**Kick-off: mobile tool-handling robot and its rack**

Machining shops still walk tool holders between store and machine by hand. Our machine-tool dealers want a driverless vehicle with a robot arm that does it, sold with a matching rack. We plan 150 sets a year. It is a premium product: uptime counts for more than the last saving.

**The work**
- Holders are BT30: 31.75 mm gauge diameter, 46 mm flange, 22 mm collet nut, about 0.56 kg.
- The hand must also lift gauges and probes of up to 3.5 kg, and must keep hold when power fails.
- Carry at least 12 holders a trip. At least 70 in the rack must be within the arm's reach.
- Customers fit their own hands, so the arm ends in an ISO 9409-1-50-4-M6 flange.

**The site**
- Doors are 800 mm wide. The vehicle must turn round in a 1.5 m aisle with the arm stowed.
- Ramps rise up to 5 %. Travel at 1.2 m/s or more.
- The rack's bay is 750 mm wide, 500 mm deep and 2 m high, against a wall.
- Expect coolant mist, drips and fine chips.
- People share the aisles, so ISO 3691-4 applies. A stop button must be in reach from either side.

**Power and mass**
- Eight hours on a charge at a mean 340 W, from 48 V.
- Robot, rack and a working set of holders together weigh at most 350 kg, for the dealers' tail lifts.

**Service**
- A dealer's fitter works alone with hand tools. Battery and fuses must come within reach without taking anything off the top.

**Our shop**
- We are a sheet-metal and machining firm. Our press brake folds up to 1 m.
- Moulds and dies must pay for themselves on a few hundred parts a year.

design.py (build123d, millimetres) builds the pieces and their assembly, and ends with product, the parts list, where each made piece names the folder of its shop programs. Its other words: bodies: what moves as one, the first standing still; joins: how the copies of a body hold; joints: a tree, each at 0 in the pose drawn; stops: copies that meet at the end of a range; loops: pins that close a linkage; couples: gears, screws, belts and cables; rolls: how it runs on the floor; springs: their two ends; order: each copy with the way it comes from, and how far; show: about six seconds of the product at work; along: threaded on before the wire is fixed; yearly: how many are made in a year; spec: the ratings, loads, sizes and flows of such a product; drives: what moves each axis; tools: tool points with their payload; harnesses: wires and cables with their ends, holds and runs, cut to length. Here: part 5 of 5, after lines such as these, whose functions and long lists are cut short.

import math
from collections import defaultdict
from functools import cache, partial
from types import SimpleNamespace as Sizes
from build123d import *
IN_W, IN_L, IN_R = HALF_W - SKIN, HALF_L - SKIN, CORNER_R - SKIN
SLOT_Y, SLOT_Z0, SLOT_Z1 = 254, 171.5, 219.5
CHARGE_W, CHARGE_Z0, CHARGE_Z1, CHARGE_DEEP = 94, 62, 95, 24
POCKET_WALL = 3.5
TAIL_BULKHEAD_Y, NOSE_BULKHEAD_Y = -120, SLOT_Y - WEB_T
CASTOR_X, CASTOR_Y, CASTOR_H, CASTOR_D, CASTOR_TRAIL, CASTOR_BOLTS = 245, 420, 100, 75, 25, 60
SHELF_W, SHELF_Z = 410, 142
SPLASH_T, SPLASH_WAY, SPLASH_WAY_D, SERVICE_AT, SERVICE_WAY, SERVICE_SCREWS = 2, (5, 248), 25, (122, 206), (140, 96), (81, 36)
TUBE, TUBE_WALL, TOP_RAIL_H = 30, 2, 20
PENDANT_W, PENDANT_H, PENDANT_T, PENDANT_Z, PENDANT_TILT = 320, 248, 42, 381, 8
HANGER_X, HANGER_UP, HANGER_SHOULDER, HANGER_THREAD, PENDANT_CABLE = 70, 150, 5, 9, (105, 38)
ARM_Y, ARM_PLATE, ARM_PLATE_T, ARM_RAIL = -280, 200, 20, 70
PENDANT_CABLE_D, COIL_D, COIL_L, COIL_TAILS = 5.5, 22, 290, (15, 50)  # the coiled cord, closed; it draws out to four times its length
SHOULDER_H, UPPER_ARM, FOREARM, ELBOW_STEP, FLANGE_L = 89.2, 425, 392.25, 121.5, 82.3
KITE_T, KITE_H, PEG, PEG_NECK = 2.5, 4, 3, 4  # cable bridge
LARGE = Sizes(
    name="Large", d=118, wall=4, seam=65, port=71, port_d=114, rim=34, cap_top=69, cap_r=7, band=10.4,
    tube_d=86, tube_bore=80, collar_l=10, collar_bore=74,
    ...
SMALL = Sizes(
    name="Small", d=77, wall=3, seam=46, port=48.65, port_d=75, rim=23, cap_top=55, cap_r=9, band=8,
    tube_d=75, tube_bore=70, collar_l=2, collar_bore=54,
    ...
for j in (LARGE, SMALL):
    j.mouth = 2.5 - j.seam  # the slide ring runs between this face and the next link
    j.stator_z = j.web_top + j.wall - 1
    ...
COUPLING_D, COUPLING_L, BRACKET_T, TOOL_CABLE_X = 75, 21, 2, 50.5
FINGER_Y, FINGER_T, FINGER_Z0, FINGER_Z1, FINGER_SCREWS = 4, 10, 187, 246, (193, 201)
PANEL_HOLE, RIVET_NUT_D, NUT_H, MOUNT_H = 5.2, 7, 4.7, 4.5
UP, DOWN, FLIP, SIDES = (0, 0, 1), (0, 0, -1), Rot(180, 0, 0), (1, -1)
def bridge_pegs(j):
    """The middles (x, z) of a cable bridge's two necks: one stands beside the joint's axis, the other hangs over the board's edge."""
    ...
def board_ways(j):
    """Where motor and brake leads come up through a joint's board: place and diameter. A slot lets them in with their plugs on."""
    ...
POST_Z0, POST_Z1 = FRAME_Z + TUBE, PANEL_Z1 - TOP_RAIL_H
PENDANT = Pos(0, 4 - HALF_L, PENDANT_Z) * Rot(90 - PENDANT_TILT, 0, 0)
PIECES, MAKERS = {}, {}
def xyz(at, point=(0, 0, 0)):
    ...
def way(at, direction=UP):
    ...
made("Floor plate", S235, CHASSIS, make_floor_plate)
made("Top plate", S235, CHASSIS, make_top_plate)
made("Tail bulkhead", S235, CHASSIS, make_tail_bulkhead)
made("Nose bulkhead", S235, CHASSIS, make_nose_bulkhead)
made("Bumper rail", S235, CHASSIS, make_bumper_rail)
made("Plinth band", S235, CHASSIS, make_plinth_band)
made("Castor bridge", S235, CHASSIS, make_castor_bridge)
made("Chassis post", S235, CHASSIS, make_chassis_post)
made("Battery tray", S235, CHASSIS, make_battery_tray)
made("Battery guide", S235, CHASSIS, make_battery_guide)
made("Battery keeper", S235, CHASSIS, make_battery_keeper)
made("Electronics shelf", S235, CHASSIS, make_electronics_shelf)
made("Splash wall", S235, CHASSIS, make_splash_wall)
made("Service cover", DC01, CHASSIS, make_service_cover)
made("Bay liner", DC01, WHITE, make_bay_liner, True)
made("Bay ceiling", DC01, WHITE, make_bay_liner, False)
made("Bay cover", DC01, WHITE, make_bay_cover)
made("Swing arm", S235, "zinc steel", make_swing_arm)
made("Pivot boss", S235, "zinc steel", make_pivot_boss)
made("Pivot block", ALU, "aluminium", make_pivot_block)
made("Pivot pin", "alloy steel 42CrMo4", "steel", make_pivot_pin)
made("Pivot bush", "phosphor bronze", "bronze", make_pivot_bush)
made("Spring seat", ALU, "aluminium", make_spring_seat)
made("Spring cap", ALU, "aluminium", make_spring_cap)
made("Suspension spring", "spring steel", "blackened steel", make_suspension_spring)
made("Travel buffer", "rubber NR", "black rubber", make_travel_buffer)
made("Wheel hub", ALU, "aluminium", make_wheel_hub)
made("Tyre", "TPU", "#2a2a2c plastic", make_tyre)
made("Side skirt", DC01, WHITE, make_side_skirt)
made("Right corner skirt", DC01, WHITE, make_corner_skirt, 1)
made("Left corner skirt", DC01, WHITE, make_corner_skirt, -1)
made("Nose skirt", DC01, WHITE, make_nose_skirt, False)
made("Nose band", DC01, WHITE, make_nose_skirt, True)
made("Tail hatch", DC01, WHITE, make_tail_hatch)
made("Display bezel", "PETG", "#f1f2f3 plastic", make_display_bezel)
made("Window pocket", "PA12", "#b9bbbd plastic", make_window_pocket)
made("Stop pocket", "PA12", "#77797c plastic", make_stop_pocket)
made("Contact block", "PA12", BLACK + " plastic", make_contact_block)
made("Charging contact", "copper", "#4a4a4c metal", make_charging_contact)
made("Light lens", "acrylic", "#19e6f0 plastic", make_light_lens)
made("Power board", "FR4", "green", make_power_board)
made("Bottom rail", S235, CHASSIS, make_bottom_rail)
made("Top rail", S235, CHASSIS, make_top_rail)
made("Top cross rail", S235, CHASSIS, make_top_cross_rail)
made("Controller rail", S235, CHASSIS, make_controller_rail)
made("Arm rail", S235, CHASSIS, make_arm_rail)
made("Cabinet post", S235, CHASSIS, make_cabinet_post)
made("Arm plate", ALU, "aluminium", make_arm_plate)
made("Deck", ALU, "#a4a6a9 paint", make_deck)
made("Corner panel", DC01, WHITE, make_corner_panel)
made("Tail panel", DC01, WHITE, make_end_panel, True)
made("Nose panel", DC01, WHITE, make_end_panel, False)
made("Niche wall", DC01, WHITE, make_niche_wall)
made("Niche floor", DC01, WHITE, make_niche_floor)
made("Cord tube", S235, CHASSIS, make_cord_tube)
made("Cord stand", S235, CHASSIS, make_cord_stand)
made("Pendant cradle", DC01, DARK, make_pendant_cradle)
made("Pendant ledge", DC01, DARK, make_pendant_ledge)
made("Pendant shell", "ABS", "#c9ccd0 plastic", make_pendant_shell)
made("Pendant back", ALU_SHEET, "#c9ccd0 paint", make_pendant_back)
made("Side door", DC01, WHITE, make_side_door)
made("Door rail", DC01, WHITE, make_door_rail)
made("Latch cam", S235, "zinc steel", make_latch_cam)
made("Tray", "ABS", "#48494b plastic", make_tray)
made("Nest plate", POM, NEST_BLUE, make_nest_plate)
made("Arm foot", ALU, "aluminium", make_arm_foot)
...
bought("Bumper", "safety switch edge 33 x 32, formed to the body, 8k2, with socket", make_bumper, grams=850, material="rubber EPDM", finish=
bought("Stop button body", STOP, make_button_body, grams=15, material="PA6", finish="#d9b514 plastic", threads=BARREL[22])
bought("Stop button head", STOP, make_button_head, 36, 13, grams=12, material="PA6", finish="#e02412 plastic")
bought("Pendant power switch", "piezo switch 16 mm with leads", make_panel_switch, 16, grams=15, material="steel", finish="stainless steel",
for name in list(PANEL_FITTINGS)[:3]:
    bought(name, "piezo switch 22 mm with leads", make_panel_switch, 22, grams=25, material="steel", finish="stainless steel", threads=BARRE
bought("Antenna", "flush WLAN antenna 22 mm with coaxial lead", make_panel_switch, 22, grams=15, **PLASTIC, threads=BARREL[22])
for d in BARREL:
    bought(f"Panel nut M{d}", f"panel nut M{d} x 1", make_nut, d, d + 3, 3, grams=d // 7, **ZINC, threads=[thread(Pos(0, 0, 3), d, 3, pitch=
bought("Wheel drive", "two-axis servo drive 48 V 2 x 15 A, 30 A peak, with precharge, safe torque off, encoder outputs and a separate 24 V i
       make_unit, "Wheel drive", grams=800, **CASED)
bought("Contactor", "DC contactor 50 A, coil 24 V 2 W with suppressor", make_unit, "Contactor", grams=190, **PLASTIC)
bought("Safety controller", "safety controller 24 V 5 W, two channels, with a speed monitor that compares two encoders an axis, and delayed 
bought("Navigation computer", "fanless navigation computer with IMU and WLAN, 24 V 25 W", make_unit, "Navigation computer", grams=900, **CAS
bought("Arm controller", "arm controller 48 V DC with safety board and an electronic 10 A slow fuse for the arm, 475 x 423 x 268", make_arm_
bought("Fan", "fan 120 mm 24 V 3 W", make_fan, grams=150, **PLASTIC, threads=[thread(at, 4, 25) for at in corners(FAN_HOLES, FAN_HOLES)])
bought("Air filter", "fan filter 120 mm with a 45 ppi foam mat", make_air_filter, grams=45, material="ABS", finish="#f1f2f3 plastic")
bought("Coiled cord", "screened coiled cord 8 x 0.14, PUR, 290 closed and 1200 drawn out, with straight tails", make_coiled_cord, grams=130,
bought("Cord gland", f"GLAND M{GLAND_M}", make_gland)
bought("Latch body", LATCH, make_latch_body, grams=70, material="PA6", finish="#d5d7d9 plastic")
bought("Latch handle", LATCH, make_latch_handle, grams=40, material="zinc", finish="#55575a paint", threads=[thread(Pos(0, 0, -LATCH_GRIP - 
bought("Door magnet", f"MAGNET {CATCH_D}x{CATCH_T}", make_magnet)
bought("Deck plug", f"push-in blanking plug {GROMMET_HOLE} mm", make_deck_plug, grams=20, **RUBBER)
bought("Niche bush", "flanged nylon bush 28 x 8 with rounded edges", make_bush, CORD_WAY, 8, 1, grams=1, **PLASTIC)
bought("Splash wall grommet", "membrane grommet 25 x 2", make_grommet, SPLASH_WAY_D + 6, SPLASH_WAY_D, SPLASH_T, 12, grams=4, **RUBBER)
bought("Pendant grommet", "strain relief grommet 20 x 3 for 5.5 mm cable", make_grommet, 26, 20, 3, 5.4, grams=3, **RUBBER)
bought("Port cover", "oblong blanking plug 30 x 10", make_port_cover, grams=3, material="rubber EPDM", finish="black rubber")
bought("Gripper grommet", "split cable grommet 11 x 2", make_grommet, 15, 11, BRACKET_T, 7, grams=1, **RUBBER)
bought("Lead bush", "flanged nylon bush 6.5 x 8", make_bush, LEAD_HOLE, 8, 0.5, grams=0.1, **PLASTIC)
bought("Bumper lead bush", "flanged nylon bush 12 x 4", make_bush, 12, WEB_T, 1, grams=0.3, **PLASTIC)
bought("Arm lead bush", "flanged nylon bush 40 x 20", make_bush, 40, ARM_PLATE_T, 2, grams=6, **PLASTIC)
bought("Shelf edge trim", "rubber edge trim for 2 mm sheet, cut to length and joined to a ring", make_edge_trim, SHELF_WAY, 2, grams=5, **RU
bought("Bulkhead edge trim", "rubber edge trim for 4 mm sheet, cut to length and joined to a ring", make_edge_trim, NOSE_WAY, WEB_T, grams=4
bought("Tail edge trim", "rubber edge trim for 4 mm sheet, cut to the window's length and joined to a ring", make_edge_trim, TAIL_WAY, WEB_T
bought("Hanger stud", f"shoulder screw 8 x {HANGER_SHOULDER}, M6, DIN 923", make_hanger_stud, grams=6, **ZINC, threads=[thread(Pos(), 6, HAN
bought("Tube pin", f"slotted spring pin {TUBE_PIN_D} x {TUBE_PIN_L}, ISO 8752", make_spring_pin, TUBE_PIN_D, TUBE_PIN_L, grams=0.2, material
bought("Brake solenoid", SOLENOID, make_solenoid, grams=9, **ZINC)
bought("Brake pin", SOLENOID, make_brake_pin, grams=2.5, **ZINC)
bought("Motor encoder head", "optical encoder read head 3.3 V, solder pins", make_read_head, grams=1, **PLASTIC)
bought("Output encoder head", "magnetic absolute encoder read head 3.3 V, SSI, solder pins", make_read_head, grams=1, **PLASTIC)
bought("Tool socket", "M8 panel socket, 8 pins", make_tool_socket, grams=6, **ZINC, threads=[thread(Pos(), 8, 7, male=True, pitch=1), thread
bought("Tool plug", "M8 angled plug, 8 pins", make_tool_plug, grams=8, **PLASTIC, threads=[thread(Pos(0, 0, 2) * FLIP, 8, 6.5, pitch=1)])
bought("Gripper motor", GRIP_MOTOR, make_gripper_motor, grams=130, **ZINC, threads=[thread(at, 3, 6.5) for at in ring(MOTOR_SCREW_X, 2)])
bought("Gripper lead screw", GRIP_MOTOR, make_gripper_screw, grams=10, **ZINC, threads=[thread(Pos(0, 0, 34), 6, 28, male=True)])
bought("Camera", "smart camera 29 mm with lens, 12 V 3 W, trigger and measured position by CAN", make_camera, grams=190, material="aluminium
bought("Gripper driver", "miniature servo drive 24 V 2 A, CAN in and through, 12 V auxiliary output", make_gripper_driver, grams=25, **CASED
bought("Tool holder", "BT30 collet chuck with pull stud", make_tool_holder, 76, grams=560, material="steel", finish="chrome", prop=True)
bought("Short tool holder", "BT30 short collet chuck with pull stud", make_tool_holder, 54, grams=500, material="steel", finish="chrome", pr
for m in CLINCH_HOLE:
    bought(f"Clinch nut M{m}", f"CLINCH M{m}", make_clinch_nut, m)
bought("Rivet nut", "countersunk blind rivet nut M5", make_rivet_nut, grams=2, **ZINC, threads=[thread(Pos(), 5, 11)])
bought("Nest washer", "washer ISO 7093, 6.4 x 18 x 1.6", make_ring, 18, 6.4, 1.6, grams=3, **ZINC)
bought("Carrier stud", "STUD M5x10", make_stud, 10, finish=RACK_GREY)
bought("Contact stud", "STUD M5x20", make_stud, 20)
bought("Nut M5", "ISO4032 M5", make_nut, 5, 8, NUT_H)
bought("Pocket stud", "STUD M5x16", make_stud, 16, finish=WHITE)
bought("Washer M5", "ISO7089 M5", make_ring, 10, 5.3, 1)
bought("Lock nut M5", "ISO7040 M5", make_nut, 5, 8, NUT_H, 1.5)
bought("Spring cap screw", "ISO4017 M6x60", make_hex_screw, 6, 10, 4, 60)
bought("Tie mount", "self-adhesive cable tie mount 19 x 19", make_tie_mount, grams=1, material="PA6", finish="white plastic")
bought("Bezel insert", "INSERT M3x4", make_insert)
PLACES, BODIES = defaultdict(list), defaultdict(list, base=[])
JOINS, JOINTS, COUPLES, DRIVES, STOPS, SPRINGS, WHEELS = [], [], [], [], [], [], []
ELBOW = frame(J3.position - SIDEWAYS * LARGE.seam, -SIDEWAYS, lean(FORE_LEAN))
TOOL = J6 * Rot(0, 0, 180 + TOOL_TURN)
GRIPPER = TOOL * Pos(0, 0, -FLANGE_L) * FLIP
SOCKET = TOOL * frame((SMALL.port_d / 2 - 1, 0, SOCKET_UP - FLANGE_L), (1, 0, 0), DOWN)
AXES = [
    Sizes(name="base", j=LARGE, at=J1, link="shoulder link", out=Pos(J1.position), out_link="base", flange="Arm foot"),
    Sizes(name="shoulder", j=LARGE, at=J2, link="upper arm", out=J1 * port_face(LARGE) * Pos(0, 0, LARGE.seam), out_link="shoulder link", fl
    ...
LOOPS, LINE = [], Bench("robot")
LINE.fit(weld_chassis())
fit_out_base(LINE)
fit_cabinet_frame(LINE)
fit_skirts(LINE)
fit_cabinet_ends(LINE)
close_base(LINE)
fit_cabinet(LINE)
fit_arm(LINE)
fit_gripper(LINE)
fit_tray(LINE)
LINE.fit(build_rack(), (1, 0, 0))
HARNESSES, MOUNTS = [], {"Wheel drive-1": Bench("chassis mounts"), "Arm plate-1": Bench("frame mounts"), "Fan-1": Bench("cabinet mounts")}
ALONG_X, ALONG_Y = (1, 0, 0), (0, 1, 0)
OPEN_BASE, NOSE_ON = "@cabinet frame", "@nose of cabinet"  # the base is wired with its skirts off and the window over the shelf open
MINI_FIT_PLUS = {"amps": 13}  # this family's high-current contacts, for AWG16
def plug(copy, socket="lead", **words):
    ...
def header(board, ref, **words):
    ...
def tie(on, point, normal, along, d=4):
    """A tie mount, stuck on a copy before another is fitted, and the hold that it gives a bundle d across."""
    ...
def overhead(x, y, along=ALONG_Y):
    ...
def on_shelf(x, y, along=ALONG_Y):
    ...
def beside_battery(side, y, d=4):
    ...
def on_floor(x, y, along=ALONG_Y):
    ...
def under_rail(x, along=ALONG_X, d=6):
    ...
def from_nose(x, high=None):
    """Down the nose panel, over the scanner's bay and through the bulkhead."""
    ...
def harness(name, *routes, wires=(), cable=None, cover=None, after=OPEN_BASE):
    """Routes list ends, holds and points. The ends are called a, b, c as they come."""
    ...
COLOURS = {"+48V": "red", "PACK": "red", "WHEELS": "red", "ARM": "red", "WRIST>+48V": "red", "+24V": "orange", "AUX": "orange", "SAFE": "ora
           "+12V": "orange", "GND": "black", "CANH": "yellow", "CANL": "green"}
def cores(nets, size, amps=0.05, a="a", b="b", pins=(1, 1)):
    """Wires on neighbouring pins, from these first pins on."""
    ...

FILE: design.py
def wire_base():
    board, battery, contactor = "Power board-1", "Battery-1", "Contactor-1"
    drive, safety, computer = (partial(plug, f"{name}-1") for name in ("Wheel drive", "Safety controller", "Navigation computer"))
    controller = partial(plug, "Arm controller-1", after="Arm controller-1")
    signal, heavy, main = "AWG24", "AWG10 silicone", "AWG12 silicone"
    aft, fore, isolator, pack = beside_battery(-1, -410, 10), beside_battery(-1, -230, 10), partial(plug, "Isolator body-1"), "6mm2 silicone"
    harness("Battery lead", [plug(battery, "main"), (-160, -490, 118), (-175, -455, 100), aft, fore, (-150, -170, 130), (-135, TAIL_BULKHEAD_Y, 235), under_rail(-120, ALONG_Y, 10), header(board, "J1")],
            [aft, (-215, -335, 150), isolator("line")], [fore, (-215, -285, 150), isolator("load")],
            wires=cores("GND", pack, 25) + cores("PACK", pack, 25, b="c", pins=(2, 1)) + cores("+48V", pack, 25, a="d", pins=(1, 2)))
    rings = [{"on": f"Nut M5-{k}", "by": "ring M5", "at": [s * CHARGE_W / 4, CHARGE_DEEP + POCKET_WALL + NUT_H - IN_L, (CHARGE_Z0 + CHARGE_Z1) / 2], "out": UP, "row": ALONG_Y}
             for k, s in enumerate(SIDES, 1)]
    inlet = plug(battery, "charge", after="@tail hatch")
    harness("Charging lead", *[[inlet, (s * 30, -515, 150), (s * 85, -510, 135), (s * 45, -516, 118), end] for s, end in zip(SIDES, rings)],
            wires=cores("GND", main, 20) + cores("+48V", main, 20, b="c", pins=(2, 1)), after="Nut M5-2")
    feed, inlet = header(board, "J2"), drive("supply")
    harness("Traction supply", [feed, (-150, 15, 225), plug(contactor, "line")], [feed, (-135, 30, 215), (-85, -60, 232), inlet], [inlet, (-105, -88, 238), plug(contactor, "load")],
            wires=cores("GND", heavy, 21, b="c") + cores("WHEELS", heavy, 21, pins=(2, 1)) + cores("+48V", heavy, 21, "c", "d", (2, 1)))
    harness("Arm supply", [header(board, "J3"), (-140, 60, 250), under_rail(-165, ALONG_Y), (-170, -85, 290), controller("supply")], wires=cores("GND ARM", "AWG14 silicone", 11))
    harness("Computer supply", [header(board, "J4"), (-74, 140, 215), computer("supply")], wires=cores("AUX GND", "AWG22", 1.3) + cores("LIGHT_ON FAN_ON", signal, pins=(3, 3)))
    harness("Safety supply", [header(board, "J5"), (45, 112, 215), safety("supply")], wires=cores("SAFE GND", "AWG22", 0.5))
    harness("Drive logic supply", [header(board, "J8"), (-25, 0, 245), drive("logic")], wires=cores("SAFE GND", "AWG22", 0.8))
    harness("Fan lead", [plug("Fan-1"), *from_nose(-110), (-135, 200, 235), (-70, 120, 235), header(board, "J7")], wires=cores("AUX FAN", signal, 0.13), after=NOSE_ON)
    middle, sides = under_rail(-50), {s: overhead(s * 270, 90) for s in SIDES}
    strips = {k: plug(f"LED strip-{k}", after="@left corner skirt") for k in range(1, 5)}
    harness("Lights", [header(board, "J6"), middle], *[[middle, (s * SHELF_W / 2, *SPLASH_WAY), (s * 255, 40, 250), sides[s]] for s in SIDES],
            *[[sides[s], overhead(s * 270, SLOT_Y + 10.5), strips[k]] for k, s in enumerate(SIDES, 1)],
            *[[sides[s], overhead(s * 270, TAIL_BULKHEAD_Y - 10.5), strips[k]] for k, s in enumerate(SIDES, 3)],
            wires=[wire for k, end in enumerate("bcde", 1) for wire in cores("AUX", signal, 0.13, b=end, pins=(k, 1)) + cores("LIGHT", signal, 0.13, b=end, pins=(k + 4, 2))], cover="twisted")
    for k, (side, hand) in enumerate(zip(SIDES, ("right", "left")), 1):
        harness(f"{hand.title()} wheel motor", [drive(f"{hand}_power", **MINI_FIT_PLUS), (side * 62, -30, 220), (side * 62, 0, 170), plug(f"Wheel motor-{k}", "power", **MINI_FIT_PLUS)],
                wires=cores("U V W", "AWG16 silicone", 10) + cores("PE", "AWG16 silicone", pins=(4, 4)) + cores("BRAKE+ BRAKE-", "AWG24 flex", 0.3, pins=(5, 5)))
        harness(f"{hand.title()} wheel encoder", [drive(f"{hand}_encoder"), (side * 30, -30, 215), (side * 30, 0, 170), plug(f"Wheel motor-{k}", "encoder")],
                wires=cores("+5V GND A+ A- B+ B-", "AWG26 flex"), cover="twisted")
        harness(f"{hand.title()} safety encoder", [plug(f"Wheel motor-{k}", "monitor"), (side * 45, 3, 165), (side * 38, 25, 180), on_shelf(45 + side * 20, 60 - side * 15, ALONG_X), safety(f"{hand}_wheel")],
                wires=cores("+5V GND SIN+ SIN- COS+ COS-", "AWG26 flex"), cover="twisted")
        harness(f"{hand.title()} stop", [plug(f"Stop button body-{k}"), (side * 255, 25, 205), (side * 275, 75, 215), (side * 280, 35, 255), overhead(side * 250, 18, ALONG_X),
                                         (side * SHELF_W / 2, *SPLASH_WAY), *([(-100, -5, 255), under_rail(40)] if side < 0 else []), safety(f"{hand}_stop")],
                wires=cores("TEST_1 STOP_1 TEST_2 STOP_2", signal), cover="sleeve")
        harness(f"{hand.title()} tail sensor", [plug(f"Obstacle sensor-{k}"), (side * 170, -440, 140), overhead(side * 205, -350), overhead(side * 205, -200),
                                                (side * 170, TAIL_BULKHEAD_Y, 240), under_rail(side * 142, ALONG_Y, 4), computer(f"{hand}_sensor")], wires=cores("+24V GND A B", signal), cover="twisted")
    harness("Drive bus", [computer("drive"), (-10, 60, 235), drive("bus")], wires=cores("CANH CANL GND", signal), cover="twisted")
    harness("Drive enable", [safety("drive"), (100, -25, 225), drive("safety")], wires=cores("STO_1 STO_2 RELEASE GND", signal), cover="sleeve")
    harness("Speed monitor", [drive("speed"), (80, -60, 245), under_rail(100, ALONG_Y, 4), safety("speed")],
            wires=cores("RIGHT_A+ RIGHT_A- RIGHT_B+ RIGHT_B- LEFT_A+ LEFT_A- LEFT_B+ LEFT_B- GND RAMP_DOWN", "AWG26"), cover="twisted")
    harness("Contactor coil", [safety("coil"), (60, 70, 240), under_rail(-10), (-140, -45, 255), plug(contactor, "coil")], wires=cores("COIL GND", signal, 0.1))
    harness("Tail bumper", [plug("Bumper-1"), (175, -505, 60), on_floor(155, -470), on_floor(155, -260), (165, TAIL_BULKHEAD_Y, 175), on_shelf(180, -20), (188, 70, 200), safety("tail_bumper")],
            wires=cores("EDGE GND", signal), cover="sleeve")
    harness("Nose bumper", [plug("Bumper-2"), (-125, 505, 60), on_floor(-155, 470), on_floor(-30, 335, ALONG_X), (65, 290, 140), on_shelf(70, 215), (85, 170, 200), safety("nose_bumper")],
            wires=cores("EDGE GND", signal), cover="sleeve")
    harness("Scanner outputs", [plug("Laser scanner-1", "safety"), (45, 252, 153), on_shelf(48, 190), (75, 140, 200), safety("scanner")],
            wires=cores("+24V GND OSSD_1 OSSD_2 FIELD_A1 FIELD_A2 FIELD_B1 FIELD_B2", signal, 0.2), cover="sleeve")
    patch = {"kind": "Cat6", "d": 4.5}
    harness("Scanner network", [plug("Laser scanner-1", "network"), (12, 252, 156), (25, 190, 180), (-10, 180, 245), computer("scanner")], cable=patch)
    harness("Arm network", [computer("arm"), (-105, 140, 262), under_rail(-90, ALONG_Y), (-90, -90, 290), (-90, -110, 370), controller("network")], cable=patch)
    harness("Arm stop", [safety("arm"), (155, -30, 250), (150, -90, 310), controller("safety")], wires=cores("ARM_OK_1 ARM_OK_2 RUN_1 RUN_2 STOWED_1 STOWED_2", signal), cover="sleeve")
    way_in = from_nose(130, 130)
    harness("Panel switches", [plug("Reset switch-1"), *way_in, safety("panel")], [plug("Brake release switch-1"), way_in[0]],
            wires=cores("+24V RESET", signal) + cores("+24V RELEASE", signal, a="c", pins=(1, 3)), cover="twisted", after=NOSE_ON)
    way_in, branch = from_nose(12, 45), under_rail(15, ALONG_Y)
    harness("Battery control", [plug("Power switch-1"), *way_in, branch, (140, TAIL_BULKHEAD_Y, 215), (150, -170, 130), beside_battery(1, -230), beside_battery(1, -410),
                                (155, -480, 115), (140, -515, 135), plug(battery, "control")], [branch, computer("battery")],
            wires=cores("ON GND", signal) + cores("CANH CANL", signal, a="c", pins=(1, 3)), cover="twisted", after=NOSE_ON)
    harness("Antenna lead", [plug("Antenna-1"), *from_nose(-12), computer("antenna")], cable={"kind": "coax", "d": 1.8}, after=NOSE_ON)
    harness("Display lead", [plug("Display-1", "link"), (-120, -515, 170), (-205, -505, 125), tie("Chassis post-2", (TUBE / 2 - CASTOR_X, -CASTOR_Y, 200), ALONG_X, ALONG_Y),
                             overhead(-205, -240), (-195, TAIL_BULKHEAD_Y, 225), on_shelf(-180, 20), (-185, 130, 205), computer("display")], wires=cores("+24V GND A B", signal, 0.2), cover="twisted")
    link = plug("Pendant screen-1", "link", fitted_in_place=True)
    relief = {"by": "Pendant grommet-1", "at": xyz(PENDANT, (*PENDANT_CABLE, 2 - PENDANT_T)), "along": way(PENDANT)}
    tail = {"kind": "8x0.14 screened cable", "d": PENDANT_CABLE_D,
            "cores": [[wire[0], str(k), str(k), wire[3].split()[1], 0.8 if k < 3 else 0.05] for k, wire in enumerate(cores("+12V GND A B TEST_1 STOP_1 TEST_2 STOP_2", signal), 1)]}
    harness("Cord to controller", [plug("Coiled cord-1", "controller"), (125, -75, 445), (175, -125, 500), controller("pendant", fitted_in_place=True)], cable=tail, after="Arm controller-1")
    harness("Cord to pendant", [plug("Coiled cord-1", "pendant"), relief, link], cable=tail, after="@pendant")
    for name, copy, nets in (("stop", "Stop button body-3", "TEST_1 STOP_1 TEST_2 STOP_2"), ("power", "Pendant power switch-1", "ON GND")):
        harness(f"Pendant {name}", [plug(copy), plug("Pendant screen-1", name)], wires=cores(nets, "AWG26"), after="Panel nut M16-1")

def wire_arm():
    # The bus is a loose lay of fine PTFE wires, with CANH and CANL as a pair, and is held on both sides of each joint. A full turn twists it along the axis,
    # from the sleeve's mouth to the bridge: 2800 degrees a metre over 128 in a large joint, where AWG24 bears 3400, and 3700 over 98 in a small one, where AWG26 bears 3950
    def bus(size, amps, rail="+48V"):
        return cores(f"{rail} GND", f"{size} PTFE flex", amps) + cores("CANH CANL", "AWG26 PTFE flex", pins=(3, 3))

    def tied(axis, x, z):
        return {"tie": axis.bridge, "at": xyz(axis.at, (x, 0, z)), "along": way(axis.at)}

    def up_sleeve(axis, ref="J1"):
        """From the sleeve's mouth along the axis to the bridge, and over to the board."""
        j = axis.j
        return [xyz(axis.at, (0, 0, j.gear_back)), tied(axis, 0, j.tie_z), xyz(axis.at, (-9, -7, j.cap_top - 7)), header(axis.board, ref, fitted_in_place=True)]

    def to_port(axis, **words):
        """From the board over the bridge, and down to the side port."""
        j, (x, z) = axis.j, bridge_pegs(axis.j)[1]
        return [header(axis.board, "J2", **words), xyz(axis.at, (x - 6, 0, j.tie_z + 5)), tied(axis, x + (PEG + j.bus_d) / 2, z),
                xyz(axis.at, (j.d / 2 - 3, 0, j.deck + 4)), xyz(axis.at, (j.port, 0, 0))]

    def gripped(axis):
        return {"by": axis.grommet, "at": xyz(axis.at, (0, 0, axis.j.sleeve_end - 1.5)), "along": way(axis.at)}

    base, shoulder, elbow, wrist_1, wrist_2, wrist_3 = AXES
    link = partial(harness, cover="twisted")
    trunk = [wire for rail, line, pin in (("+48V", "CANH", 1), ("GND", "CANL", 5))
             for wire in cores(f"{rail} " * 3, "AWG24 PTFE flex", round(LARGE.bus_amps / 3, 2), pins=(pin, pin)) + cores(line, "AWG26 PTFE flex", pins=(pin + 3, pin + 3))]
    anchor = tie("Arm rail-1", (0, ARM_Y + ARM_RAIL, POST_Z1 - TUBE), DOWN, ALONG_Y)
    link("Bus to base", [plug("Arm controller-1", "arm"), anchor, (0, ARM_Y, POST_Z1), *up_sleeve(base)], wires=trunk, after="@base joint")
    link("Bus to shoulder", [*to_port(base), *up_sleeve(shoulder)], wires=trunk, after="@base joint")
    link("Bus to elbow", [*to_port(shoulder), *to_port(elbow, after="@elbow joint")[::-1]], wires=trunk, after="@upper arm tube")
    link("Bus to wrist 1", [*up_sleeve(elbow, "J5")[::-1], gripped(elbow), xyz(ELBOW, (44, 0, 50)), *to_port(wrist_1, after="@wrist 1 joint")[::-1]],
         wires=bus("AWG24", SMALL.bus_amps, "WRIST>+48V"), after="@elbow joint")
    link("Bus to wrist 2", [*to_port(wrist_2)[:-2], *up_sleeve(wrist_1)], wires=bus("AWG26", 2), after="@wrist 2 joint")
    link("Bus to wrist 3", [*to_port(wrist_3)[:-2], *up_sleeve(wrist_2)], wires=bus("AWG26", 1.5), after="@wrist 3 joint")
    link("Bus to tool", [header("Tool board-1", "J1"), xyz(TOOL, (0, 0, 9 - FLANGE_L)), gripped(wrist_3), *up_sleeve(wrist_3)], wires=bus("AWG26", 0.6), after="Tool board-1")
    tool_bus = bus("AWG26", 1, "+24V")
    link("Tool socket leads", [plug("Tool socket-1"), xyz(SOCKET, (0, 0, -20)), header("Tool board-1", "J2")], wires=tool_bus, after="Tool board-1")
    for axis in AXES:
        j, name = axis.j, axis.name.capitalize()
        motor, brake = (xyz(axis.at * at, (0, 0, j.board_z + 10)) for at, _ in board_ways(j))
        harness(f"{name} motor leads", [plug(axis.stator), motor, header(axis.board, "J3", fitted_in_place=True)],
                wires=cores("U V W", "AWG18 PTFE" if j is LARGE else "AWG22 PTFE", j.motor_amps), cover="sleeve", after=f"@{axis.name} board")
        harness(f"{name} brake leads", [plug(axis.solenoid[0]), brake, header(axis.board, "J4")], wires=cores("+12V BRAKE", "AWG28 PTFE", 0.1), after=f"@{axis.name} board")
    driver = partial(plug, "Gripper driver-1")
    tool = {"on": "Tool socket-1", "drawn": "Tool plug-1", "by": "M8 8", "at": xyz(SOCKET, (20, 0, 14)), "out": way(SOCKET, ALONG_X)}
    harness("Tool cable", [tool, xyz(GRIPPER, (TOOL_CABLE_X, 0, 50)), driver("tool", fitted_in_place=True)], after="Tool plug-1",
            cable={"kind": "4x0.14 cable", "d": 3.7, "cores": [[wire[0], pin, str(k), COLOURS[wire[0]], wire[4]] for k, (pin, wire) in enumerate(zip("5812", tool_bus), 1)]})
    harness("Gripper motor leads", [plug("Gripper motor-1"), xyz(GRIPPER, (40, 0, 42)), driver("motor", fitted_in_place=True)],
            wires=cores("U V W", "AWG26 PTFE", 1) + cores("+5V GND HALL_1 HALL_2 HALL_3", "AWG28 PTFE", pins=(4, 4)), after="Gripper driver-1")
    link("Camera lead", [plug("Camera-1", "link"), *[xyz(GRIPPER, at) for at in ((-36, 27, 42), (20, 30, 44), (42, 22, 56))], driver("camera")],
         wires=cores("+12V GND CANH CANL", "AWG28 PTFE", 0.25), after="Gripper driver-1")


def stick_mounts(steps):
    for k, step in reversed(list(enumerate(steps))):
        if "steps" in step:
            stick_mounts(step["steps"])
        elif step["put"][0] in MOUNTS:
            steps[k:k] = MOUNTS[step["put"][0]].steps


wire_base()
wire_arm()
stick_mounts(LINE.steps)


def copies(name):
    maker, sizes = MAKERS[name]
    piece = maker(*sizes)
    return [at * piece for at in PLACES[name]]


if __name__ == "__main__":
    assembly = Compound(children=[
        *copies("Floor plate"),  # Floor plate
        *copies("Castor bridge"),  # Castor bridge
        *copies("Battery tray"),  # Battery tray
        *copies("Clinch nut M6"),  # Clinch nut M6
        *copies("Battery guide"),  # Battery guide
        *copies("Bumper rail"),  # Bumper rail
        *copies("Tail bulkhead"),  # Tail bulkhead
        *copies("Nose bulkhead"),  # Nose bulkhead
        *copies("Battery keeper"),  # Battery keeper
        *copies("Electronics shelf"),  # Electronics shelf
        *copies("Clinch nut M4"),  # Clinch nut M4
        *copies("Clinch nut M3"),  # Clinch nut M3
        *copies("Chassis post"),  # Chassis post
        *copies("Splash wall"),  # Splash wall
        *copies("Top plate"),  # Top plate
        *copies("Plinth band"),  # Plinth band
        *copies("Shelf edge trim"),  # Shelf edge trim
        *copies("Bulkhead edge trim"),  # Bulkhead edge trim
        *copies("Tail edge trim"),  # Tail edge trim
        *copies("Splash wall grommet"),  # Splash wall grommet
        *copies("Bumper lead bush"),  # Bumper lead bush
        *copies("Castor plate"),  # Castor plate
        *copies("Castor fork"),  # Castor fork
        *copies("Castor wheel"),  # Castor wheel
        *copies("Cap screw M6x12 with nylon patch"),  # Cap screw M6x12 with nylon patch
        *copies("Travel buffer"),  # Travel buffer
        *copies("Swing arm"),  # Swing arm
        *copies("Pivot boss"),  # Pivot boss
        *copies("Pivot bush"),  # Pivot bush
        *copies("Spring seat"),  # Spring seat
        *copies("Cap screw M6x20 with nylon patch"),  # Cap screw M6x20 with nylon patch
        *copies("Wheel gearbox"),  # Wheel gearbox
        *copies("Gearbox shaft"),  # Gearbox shaft
        *copies("Wheel motor"),  # Wheel motor
        *copies("Wheel motor rotor"),  # Wheel motor rotor
        *copies("Cap screw M6x25 with nylon patch"),  # Cap screw M6x25 with nylon patch
        *copies("Wheel hub"),  # Wheel hub
        *copies("Tyre"),  # Tyre
        *copies("Hub washer"),  # Hub washer
        *copies("Cap screw M6x16 with nylon patch"),  # Cap screw M6x16 with nylon patch
        *copies("Pivot block"),  # Pivot block
        *copies("Pivot pin"),  # Pivot pin
        *copies("Cap screw M8x20 with nylon patch"),  # Cap screw M8x20 with nylon patch
        *copies("Suspension spring"),  # Suspension spring
        *copies("Spring cap"),  # Spring cap
        *copies("Spring cap screw"),  # Spring cap screw
        *copies("Wheel drive"),  # Wheel drive
        *copies("Button screw M4x8 with nylon patch"),  # Button screw M4x8 with nylon patch
        *copies("Contactor"),  # Contactor
        *copies("Safety controller"),  # Safety controller
        *copies("Navigation computer"),  # Navigation computer
        *copies("Spacer M3x15"),  # Spacer M3x15
        *copies("Power board"),  # Power board
        *copies("Cap screw M3x8 with nylon patch"),  # Cap screw M3x8 with nylon patch
        *copies("Battery"),  # Battery
        *copies("Isolator body"),  # Isolator body
        *copies("Isolator knob"),  # Isolator knob
        *copies("Cap screw M5x12 with nylon patch"),  # Cap screw M5x12 with nylon patch
        *copies("Laser scanner"),  # Laser scanner
        *copies("Bottom rail"),  # Bottom rail
        *copies("Controller rail"),  # Controller rail
        *copies("Cabinet post"),  # Cabinet post
        *copies("Top rail"),  # Top rail
        *copies("Top cross rail"),  # Top cross rail
        *copies("Arm rail"),  # Arm rail
        *copies("Rivet nut"),  # Rivet nut
        *copies("Door magnet"),  # Door magnet
        *copies("Arm plate"),  # Arm plate
        *copies("Arm lead bush"),  # Arm lead bush
        *copies("Dowel 8x30"),  # Dowel 8x30
        *copies("Cap screw M8x10 with nylon patch"),  # Cap screw M8x10 with nylon patch
        *copies("Cord stand"),  # Cord stand
        *copies("Cord tube"),  # Cord tube
        *copies("Cord gland"),  # Cord gland
        *copies("Coiled cord"),  # Coiled cord
        *copies("Bay cover"),  # Bay cover
        *copies("White button screw M4x8 with nylon patch"),  # White button screw M4x8 with nylon patch
        *copies("Nose skirt"),  # Nose skirt
        *copies("Bay liner"),  # Bay liner
        *copies("Nose band"),  # Nose band
        *copies("Bay ceiling"),  # Bay ceiling
        *copies("LED strip"),  # LED strip
        *copies("Light lens"),  # Light lens
        *copies("Right corner skirt"),  # Right corner skirt
        *copies("Left corner skirt"),  # Left corner skirt
        *copies("Bumper"),  # Bumper
        *copies("Nose panel"),  # Nose panel
        *copies("Corner panel"),  # Corner panel
        *copies("Fan"),  # Fan
        *copies("Air filter"),  # Air filter
        *copies("White button screw M4x16"),  # White button screw M4x16
        *copies("White button screw M4x16 with nylon patch"),  # White button screw M4x16 with nylon patch
        *copies("Reset switch"),  # Reset switch
        *copies("Panel nut M22"),  # Panel nut M22
        *copies("Brake release switch"),  # Brake release switch
        *copies("Power switch"),  # Power switch
        *copies("Antenna"),  # Antenna
        *copies("Tail panel"),  # Tail panel
        *copies("Niche floor"),  # Niche floor
        *copies("Niche wall"),  # Niche wall
        *copies("Niche bush"),  # Niche bush
        *copies("Pendant cradle"),  # Pendant cradle
        *copies("Pendant ledge"),  # Pendant ledge
        *copies("Service cover"),  # Service cover
        *copies("Side skirt"),  # Side skirt
        *copies("Pocket stud"),  # Pocket stud
        *copies("Stop pocket"),  # Stop pocket
        *copies("Washer M5"),  # Washer M5
        *copies("Lock nut M5"),  # Lock nut M5
        *copies("Stop button body"),  # Stop button body
        *copies("Stop button head"),  # Stop button head
        *copies("Tail hatch"),  # Tail hatch
        *copies("Window pocket"),  # Window pocket
        *copies("Obstacle sensor"),  # Obstacle sensor
        *copies("Contact block"),  # Contact block
        *copies("Charging contact"),  # Charging contact
        *copies("Contact stud"),  # Contact stud
        *copies("Nut M5"),  # Nut M5
        *copies("Display bezel"),  # Display bezel
        *copies("Bezel insert"),  # Bezel insert
        *copies("Display"),  # Display
        *copies("Cap screw M3x6 with nylon patch"),  # Cap screw M3x6 with nylon patch
        *copies("Arm controller"),  # Arm controller
        *copies("Pendant shell"),  # Pendant shell
        *copies("Port cover"),  # Port cover
        *copies("Pendant screen"),  # Pendant screen
        *copies("Pendant power switch"),  # Pendant power switch
        *copies("Panel nut M16"),  # Panel nut M16
        *copies("Pendant back"),  # Pendant back
        *copies("Button screw M4x12"),  # Button screw M4x12
        *copies("Pendant grommet"),  # Pendant grommet
        *copies("Hanger stud"),  # Hanger stud
        *copies("Side door"),  # Side door
        *copies("Door rail"),  # Door rail
        *copies("Latch body"),  # Latch body
        *copies("Latch handle"),  # Latch handle
        *copies("Latch cam"),  # Latch cam
        *copies("Button screw M5x10 with nylon patch"),  # Button screw M5x10 with nylon patch
        *copies("Deck"),  # Deck
        *copies("Countersunk screw M5x16 with nylon patch"),  # Countersunk screw M5x16 with nylon patch
        *copies("Deck plug"),  # Deck plug
        *copies("Large joint housing"),  # Large joint housing
        *copies("Large stator"),  # Large stator
        *copies("Large rotor shaft"),  # Large rotor shaft
        *copies("Large rotor"),  # Large rotor
        *copies("Large bearing inner ring"),  # Large bearing inner ring
        *copies("Large bearing outer ring"),  # Large bearing outer ring
        *copies("Large end shield"),  # Large end shield
        *copies("Cap screw M3x12 with nylon patch"),  # Cap screw M3x12 with nylon patch
        *copies("Lead bush"),  # Lead bush
        *copies("Large thrust collar"),  # Large thrust collar
        *copies("Large brake star"),  # Large brake star
        *copies("Large brake wave spring"),  # Large brake wave spring
        *copies("Large encoder hub"),  # Large encoder hub
        *copies("Large flexspline"),  # Large flexspline
        *copies("Large circular spline"),  # Large circular spline
        *copies("Large wave generator"),  # Large wave generator
        *copies("Cap screw M4x30 with nylon patch"),  # Cap screw M4x30 with nylon patch
        *copies("Large output flange"),  # Large output flange
        *copies("Large cable sleeve"),  # Large cable sleeve
        *copies("Large shaft seal"),  # Large shaft seal
        *copies("Large slide ring"),  # Large slide ring
        *copies("Cap screw M4x16 with nylon patch"),  # Cap screw M4x16 with nylon patch
        *copies("Large encoder disc"),  # Large encoder disc
        *copies("Large encoder magnet ring"),  # Large encoder magnet ring
        *copies("Large ring nut"),  # Large ring nut
        *copies("Brake solenoid"),  # Brake solenoid
        *copies("Brake pin"),  # Brake pin
        *copies("Large joint board"),  # Large joint board
        *copies("Motor encoder head"),  # Motor encoder head
        *copies("Output encoder head"),  # Output encoder head
        *copies("Spacer M3x30"),  # Spacer M3x30
        *copies("Large cable bridge"),  # Large cable bridge
        *copies("Large sleeve grommet"),  # Large sleeve grommet
        *copies("Small joint housing"),  # Small joint housing
        *copies("Small stator"),  # Small stator
        *copies("Small rotor shaft"),  # Small rotor shaft
        *copies("Small rotor"),  # Small rotor
        *copies("Small bearing inner ring"),  # Small bearing inner ring
        *copies("Small bearing outer ring"),  # Small bearing outer ring
        *copies("Small end shield"),  # Small end shield
        *copies("Small thrust collar"),  # Small thrust collar
        *copies("Small brake star"),  # Small brake star
        *copies("Small brake wave spring"),  # Small brake wave spring
        *copies("Small encoder hub"),  # Small encoder hub
        *copies("Small flexspline"),  # Small flexspline
        *copies("Small circular spline"),  # Small circular spline
        *copies("Small wave generator"),  # Small wave generator
        *copies("Cap screw M3x20 with nylon patch"),  # Cap screw M3x20 with nylon patch
        *copies("Small output flange"),  # Small output flange
        *copies("Small cable sleeve"),  # Small cable sleeve
        *copies("Small shaft seal"),  # Small shaft seal
        *copies("Small slide ring"),  # Small slide ring
        *copies("Small encoder disc"),  # Small encoder disc
        *copies("Small encoder magnet ring"),  # Small encoder magnet ring
        *copies("Small ring nut"),  # Small ring nut
        *copies("Small joint board"),  # Small joint board
        *copies("Spacer M3x20"),  # Spacer M3x20
        *copies("Small cable bridge"),  # Small cable bridge
        *copies("Tool flange"),  # Tool flange
        *copies("Cap screw M3x25 with nylon patch"),  # Cap screw M3x25 with nylon patch
        *copies("Small sleeve grommet"),  # Small sleeve grommet
        *copies("Countersunk screw M4x12 with nylon patch"),  # Countersunk screw M4x12 with nylon patch
        *copies("Large seam band"),  # Large seam band
        *copies("Arm foot"),  # Arm foot
        *copies("Cap screw M8x30 with nylon patch"),  # Cap screw M8x30 with nylon patch
        *copies("Elbow"),  # Elbow
        *copies("Upper arm tube"),  # Upper arm tube
        *copies("Large tube collar"),  # Large tube collar
        *copies("Tube pin"),  # Tube pin
        *copies("Forearm tube"),  # Forearm tube
        *copies("Small tube collar"),  # Small tube collar
        *copies("Countersunk screw M3x10 with nylon patch"),  # Countersunk screw M3x10 with nylon patch
        *copies("Small seam band"),  # Small seam band
        *copies("Tool socket"),  # Tool socket
        *copies("Spacer M2x6"),  # Spacer M2x6
        *copies("Tool board"),  # Tool board
        *copies("Cap screw M2x5 with nylon patch"),  # Cap screw M2x5 with nylon patch
        *copies("Large cap gasket"),  # Large cap gasket
        *copies("Large joint cap"),  # Large joint cap
        *copies("Small cap gasket"),  # Small cap gasket
        *copies("Small joint cap"),  # Small joint cap
        *copies("Dowel 6x12"),  # Dowel 6x12
        *copies("Gripper coupling"),  # Gripper coupling
        *copies("Gripper frame"),  # Gripper frame
        *copies("Gripper motor"),  # Gripper motor
        *copies("Gripper lead screw"),  # Gripper lead screw
        *copies("Cap screw M3x10 with nylon patch"),  # Cap screw M3x10 with nylon patch
        *copies("Double rack"),  # Double rack
        *copies("Gripper base"),  # Gripper base
        *copies("Dowel 4x12"),  # Dowel 4x12
        *copies("Gripper bracket"),  # Gripper bracket
        *copies("Gripper grommet"),  # Gripper grommet
        *copies("Finger pinion"),  # Finger pinion
        *copies("Dowel 3x24"),  # Dowel 3x24
        *copies("Knuckle"),  # Knuckle
        *copies("Drive link"),  # Drive link
        *copies("Guide link"),  # Guide link
        *copies("Dowel 4x26"),  # Dowel 4x26
        *copies("Finger"),  # Finger
        *copies("Button screw M4x16 with nylon patch"),  # Button screw M4x16 with nylon patch
        *copies("Dowel 5x40"),  # Dowel 5x40
        *copies("Opposite finger"),  # Opposite finger
        *copies("Camera"),  # Camera
        *copies("Countersunk screw M3x8 with nylon patch"),  # Countersunk screw M3x8 with nylon patch
        *copies("Gripper driver"),  # Gripper driver
        *copies("Gripper collar"),  # Gripper collar
        *copies("Tool plug"),  # Tool plug
        *copies("Gripper hood"),  # Gripper hood
        *copies("Bright button screw M4x8 with nylon patch"),  # Bright button screw M4x8 with nylon patch
        *copies("Tray"),  # Tray
        *copies("Spacer M6x100"),  # Spacer M6x100
        *copies("Nest plate"),  # Nest plate
        *copies("Nest washer"),  # Nest washer
        *copies("Button screw M6x20 with nylon patch"),  # Button screw M6x20 with nylon patch
        *copies("Tool holder"),  # Tool holder
        *copies("Rack cap"),  # Rack cap
        *copies("Rack post"),  # Rack post
        *copies("Rack channel"),  # Rack channel
        *copies("Rack shelf"),  # Rack shelf
        *copies("Rack back"),  # Rack back
        *copies("Carrier stud"),  # Carrier stud
        *copies("Far carrier cheek"),  # Far carrier cheek
        *copies("Near carrier cheek"),  # Near carrier cheek
        *copies("Carrier"),  # Carrier
        *copies("Carrier trough"),  # Carrier trough
        *copies("Carrier handle"),  # Carrier handle
        *copies("Carrier insert"),  # Carrier insert
        *copies("Button screw M4x12 with nylon patch"),  # Button screw M4x12 with nylon patch
        *copies("Short tool holder"),  # Short tool holder
        *copies("Tie mount"),  # Tie mount
    ])

# The taught poses for fetching a holder from the third carrier's back row, over the full front row, to the tray; it is lifted 131 along its axis and drawn out down the carrier's slope.
# The vehicle docks 230 from the rack for the third and fourth carriers, 330 for the second and 530 for the first.
BEFORE_RACK, OVER_RACK, AT_RACK, OVER_TRAY, AT_TRAY = ({axis.name: angle for axis, angle in zip(AXES, angles)} for angles in (
    (21.99, 1.87, 23.54, 63.81, 33.17, 156.03), (12.84, 20.23, 5.71, 65.41, 24.8, 159.91), (11.55, 26.84, 18.66, 85.07, 23.62, 160.43),
    (47.22, 12.21, 22.55, 48.93, -18.35, 195.74), (47.22, 20.47, 41.73, 76.38, -18.35, 195.74)))
OPEN, ON_HOLDER, EASED = {"grip": 700}, {"grip": 135}, {"grip": 350}

product = {
    "name": "Mobile tool-handling robot with six-axis arm",
    "yearly": 150,
    "pieces": PIECES,
    "bodies": dict(BODIES),
    "joins": JOINS,
    "joints": JOINTS,
    "stops": STOPS,
    "loops": LOOPS,
    "couples": COUPLES,
    "springs": SPRINGS,
    "drives": DRIVES,
    "rolls": {"along": [0, 1, 0], "wheels": WHEELS},
    "tools": [{"on": "Gripper frame-1", "at": xyz(GRIPPER, (0, 0, FINGER_Z1 - 20)), "payload_kg": 3.5}],  # 5 kg at the flange less the gripper's 1.5
    "harnesses": HARNESSES,
    "order": LINE.steps,
    "show": [
        {"move": {"roll": 200, "rack left behind": 200, **OPEN}, "seconds": 0.9},
        {"move": BEFORE_RACK, "seconds": 1.4},
        {"move": AT_RACK, "seconds": 0.7},
        {"move": ON_HOLDER, "seconds": 0.6},
        {"move": EASED, "seconds": 0.3},
        {"move": OVER_RACK, "seconds": 0.5},
        {"move": BEFORE_RACK, "seconds": 0.5},
        {"move": OVER_TRAY, "seconds": 1},
        {"move": AT_TRAY, "seconds": 0.5},
        {"move": OPEN, "seconds": 0.6},
        {"move": OVER_TRAY, "seconds": 0.4},
        {"move": {"roll": 600, "rack left behind": 600}, "seconds": 1},
    ],
    "spec": {"grams": 302000, "volts": 48, "watts": 340, "run_hours": 8},
}
